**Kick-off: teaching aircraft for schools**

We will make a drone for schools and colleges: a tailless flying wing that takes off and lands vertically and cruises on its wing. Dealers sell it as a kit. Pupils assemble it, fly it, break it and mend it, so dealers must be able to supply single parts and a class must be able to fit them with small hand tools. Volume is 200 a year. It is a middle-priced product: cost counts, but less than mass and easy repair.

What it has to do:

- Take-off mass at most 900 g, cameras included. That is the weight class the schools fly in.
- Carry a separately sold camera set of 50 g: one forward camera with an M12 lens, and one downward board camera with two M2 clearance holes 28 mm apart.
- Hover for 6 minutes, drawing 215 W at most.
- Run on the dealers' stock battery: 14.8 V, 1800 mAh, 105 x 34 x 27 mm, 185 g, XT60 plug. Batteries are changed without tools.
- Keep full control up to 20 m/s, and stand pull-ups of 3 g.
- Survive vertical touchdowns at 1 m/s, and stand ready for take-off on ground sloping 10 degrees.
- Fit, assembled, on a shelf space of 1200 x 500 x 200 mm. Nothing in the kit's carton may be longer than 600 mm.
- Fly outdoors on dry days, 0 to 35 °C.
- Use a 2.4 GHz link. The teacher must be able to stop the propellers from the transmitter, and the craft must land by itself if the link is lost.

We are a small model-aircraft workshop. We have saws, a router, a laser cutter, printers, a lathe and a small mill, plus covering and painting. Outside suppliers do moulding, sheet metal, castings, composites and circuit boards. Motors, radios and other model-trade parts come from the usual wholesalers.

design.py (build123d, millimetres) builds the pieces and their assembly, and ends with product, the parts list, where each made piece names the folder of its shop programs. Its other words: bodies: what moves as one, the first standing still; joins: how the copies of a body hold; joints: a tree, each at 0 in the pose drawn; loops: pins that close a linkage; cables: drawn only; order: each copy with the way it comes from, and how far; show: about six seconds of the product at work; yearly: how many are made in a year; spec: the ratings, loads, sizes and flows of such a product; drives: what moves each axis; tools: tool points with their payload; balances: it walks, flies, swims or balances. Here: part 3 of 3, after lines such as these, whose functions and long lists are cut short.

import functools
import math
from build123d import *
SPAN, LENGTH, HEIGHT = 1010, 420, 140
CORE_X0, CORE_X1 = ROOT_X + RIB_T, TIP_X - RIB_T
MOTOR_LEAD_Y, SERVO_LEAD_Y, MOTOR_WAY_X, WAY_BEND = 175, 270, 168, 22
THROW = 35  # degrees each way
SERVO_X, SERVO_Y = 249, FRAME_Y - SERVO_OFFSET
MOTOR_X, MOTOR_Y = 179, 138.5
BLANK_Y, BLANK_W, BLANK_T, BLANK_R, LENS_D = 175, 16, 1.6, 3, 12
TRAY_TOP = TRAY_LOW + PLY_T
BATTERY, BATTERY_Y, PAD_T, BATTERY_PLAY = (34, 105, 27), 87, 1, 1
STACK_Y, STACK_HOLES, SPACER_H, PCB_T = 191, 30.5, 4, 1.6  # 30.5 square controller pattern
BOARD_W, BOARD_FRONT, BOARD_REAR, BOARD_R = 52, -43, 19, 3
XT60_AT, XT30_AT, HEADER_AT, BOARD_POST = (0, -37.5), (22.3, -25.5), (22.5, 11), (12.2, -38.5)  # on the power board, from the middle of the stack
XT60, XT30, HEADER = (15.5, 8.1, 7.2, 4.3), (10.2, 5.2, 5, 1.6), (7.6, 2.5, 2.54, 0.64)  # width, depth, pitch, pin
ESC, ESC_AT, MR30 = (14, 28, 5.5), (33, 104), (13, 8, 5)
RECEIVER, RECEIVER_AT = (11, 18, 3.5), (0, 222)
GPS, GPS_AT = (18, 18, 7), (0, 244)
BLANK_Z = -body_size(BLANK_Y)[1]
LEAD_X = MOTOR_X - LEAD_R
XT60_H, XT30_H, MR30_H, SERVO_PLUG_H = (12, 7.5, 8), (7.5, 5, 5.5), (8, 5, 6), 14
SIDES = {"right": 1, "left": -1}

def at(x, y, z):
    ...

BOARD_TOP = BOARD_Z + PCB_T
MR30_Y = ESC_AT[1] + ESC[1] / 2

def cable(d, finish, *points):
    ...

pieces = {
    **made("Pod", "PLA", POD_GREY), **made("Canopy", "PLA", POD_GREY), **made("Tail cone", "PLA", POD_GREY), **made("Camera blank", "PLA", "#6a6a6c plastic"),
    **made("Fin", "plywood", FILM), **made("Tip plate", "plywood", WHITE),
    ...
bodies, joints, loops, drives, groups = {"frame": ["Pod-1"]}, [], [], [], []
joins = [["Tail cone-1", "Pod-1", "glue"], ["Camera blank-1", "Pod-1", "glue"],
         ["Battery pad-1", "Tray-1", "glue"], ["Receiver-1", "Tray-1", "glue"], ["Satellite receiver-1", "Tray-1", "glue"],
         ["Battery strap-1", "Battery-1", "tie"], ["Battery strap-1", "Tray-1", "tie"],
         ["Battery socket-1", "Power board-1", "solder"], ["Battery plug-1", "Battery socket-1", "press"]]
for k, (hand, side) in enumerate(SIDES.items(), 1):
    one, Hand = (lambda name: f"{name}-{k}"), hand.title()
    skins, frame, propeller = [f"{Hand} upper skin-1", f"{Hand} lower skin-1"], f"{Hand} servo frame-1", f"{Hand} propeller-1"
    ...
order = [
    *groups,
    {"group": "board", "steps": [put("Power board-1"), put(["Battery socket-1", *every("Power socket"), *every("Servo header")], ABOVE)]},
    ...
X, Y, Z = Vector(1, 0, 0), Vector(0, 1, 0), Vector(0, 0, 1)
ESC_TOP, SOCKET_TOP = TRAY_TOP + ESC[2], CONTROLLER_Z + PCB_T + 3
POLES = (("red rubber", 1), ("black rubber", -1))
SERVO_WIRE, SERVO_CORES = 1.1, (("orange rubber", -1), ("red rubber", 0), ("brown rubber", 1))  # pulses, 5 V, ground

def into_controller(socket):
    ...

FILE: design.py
cables = [cable(3.5, finish, ((pole * XT60[2] / 2, 124, TRAY_TOP + PAD_T + BATTERY[2]), Z), ((pole * XT60[2] / 2, 139, 25), Y),
                ((pole * XT60[2] / 2, STACK_Y + XT60_AT[1], BOARD_TOP + XT60_H[0] + XT60_H[2]), -Z)) for finish, pole in POLES]
for hand, side in SIDES.items():
    for finish, pole in POLES:
        esc_x = side * (ESC_AT[0] - pole * XT30[2] / 2)
        cables.append(cable(2.4, finish, ((side * XT30_AT[0], STACK_Y + XT30_AT[1] - pole * XT30[2] / 2, BOARD_TOP + XT30_H[0] + XT30_H[2]), Z),
                            ((side * (XT30_AT[0] + 4), 151, 13 - 2 * pole), Vector(side * 0.2, -1, 0)), ((esc_x, 106, 3), Vector(0, -1, -0.3)), ((esc_x, 92, ESC_TOP), -Z)))
    cables += [
        cable(1.4, "white rubber", ((side * ESC_AT[0], 116, ESC_TOP), Z), ((side * 33, 125, -3), Y), ((side * 32, 162, 7), Y), ((side * 16, 175.5, 9), -side * X), into_controller(hand)),
        cable(5.2, "black rubber", ((side * LEAD_X, MOTOR_Y, 0), Y), ((side * (LEAD_X + 1.5), MOTOR_LEAD_Y - WAY_BEND, 0), Y), ((side * (MOTOR_WAY_X - WAY_BEND), MOTOR_LEAD_Y - 3, 0), -side * X),
              ((side * CORE_X0, MOTOR_LEAD_Y, 0), -side * X), ((side * 36, 154, -7), Vector(-side * 0.15, -1, -0.45)),
              ((side * ESC_AT[0], MR30_Y + MR30_H[0] + MR30_H[2], TRAY_TOP + ESC[2] / 2), -Y))]
    for finish, k in SERVO_CORES:
        z = k * (SERVO_WIRE + 0.1)
        cables.append(cable(SERVO_WIRE, finish, ((side * SERVO_X, SERVO_LEAD_Y, z), -side * X), ((side * 52, SERVO_LEAD_Y, z), -side * X), ((side * 33, 250, 6 + z), -Y), ((side * 27, 228, 11 + z), -Y),
                            ((side * 23.5, 212, 14 + z), -Y), ((side * HEADER_AT[0], STACK_Y + HEADER_AT[1] - k * HEADER[2], BOARD_TOP + 2.5 + SERVO_PLUG_H), -Z)))
cables += [
    cable(1.5, "grey rubber", ((0, STACK_Y + BOARD_REAR, BOARD_TOP + 1), Y), ((0, 225, -1), Z), ((0, 215.5, 9), -Y), into_controller("power")),
    cable(1.6, "white rubber", ((-6, RECEIVER_AT[1] + 2, TRAY_TOP + RECEIVER[2]), Z), ((-7, 224, 0), Z), ((-7, 212, 9), -Y), into_controller("receiver")),
    cable(1.6, "blue rubber", ((8.3, GPS_AT[1], TRAY_TOP + 3), Z), ((8.3, 236, -1), Vector(0, -1, 1)), ((7.5, 213, 9), -Y), into_controller("gps"))]


def flight(seconds, turns, right, left):
    return {"move": {"right propeller": 360 * turns, "left propeller": 360 * turns, "right servo": right, "left servo": left}, "seconds": seconds, "steady": True}


product = {
    "name": "Educational VTOL flying wing",
    "yearly": 200,
    "pieces": pieces, "bodies": bodies, "joins": joins, "joints": joints, "loops": loops, "drives": drives, "cables": cables, "order": order,
    "tools": [{"on": "Pod-1", "at": at(0, BLANK_Y, BLANK_Z), "payload_kg": 0.05}],  # the camera set, which is sold apart
    "balances": True,  # it flies; its centre of gravity lies 78 behind the root's leading edge, at 20 % of the mean chord
    "show": [flight(1, 2, 0, 0), flight(0.8, 5, THROW, THROW), flight(1.2, 10, -THROW, -THROW), flight(1.1, 14, THROW, -THROW), flight(1.2, 19, -THROW, THROW), flight(0.8, 22, 0, 0)],
    "spec": {"grams": 900, "size": [SPAN, LENGTH, HEIGHT], "volts": 14.8, "watts": 215, "run_hours": 0.1},
}
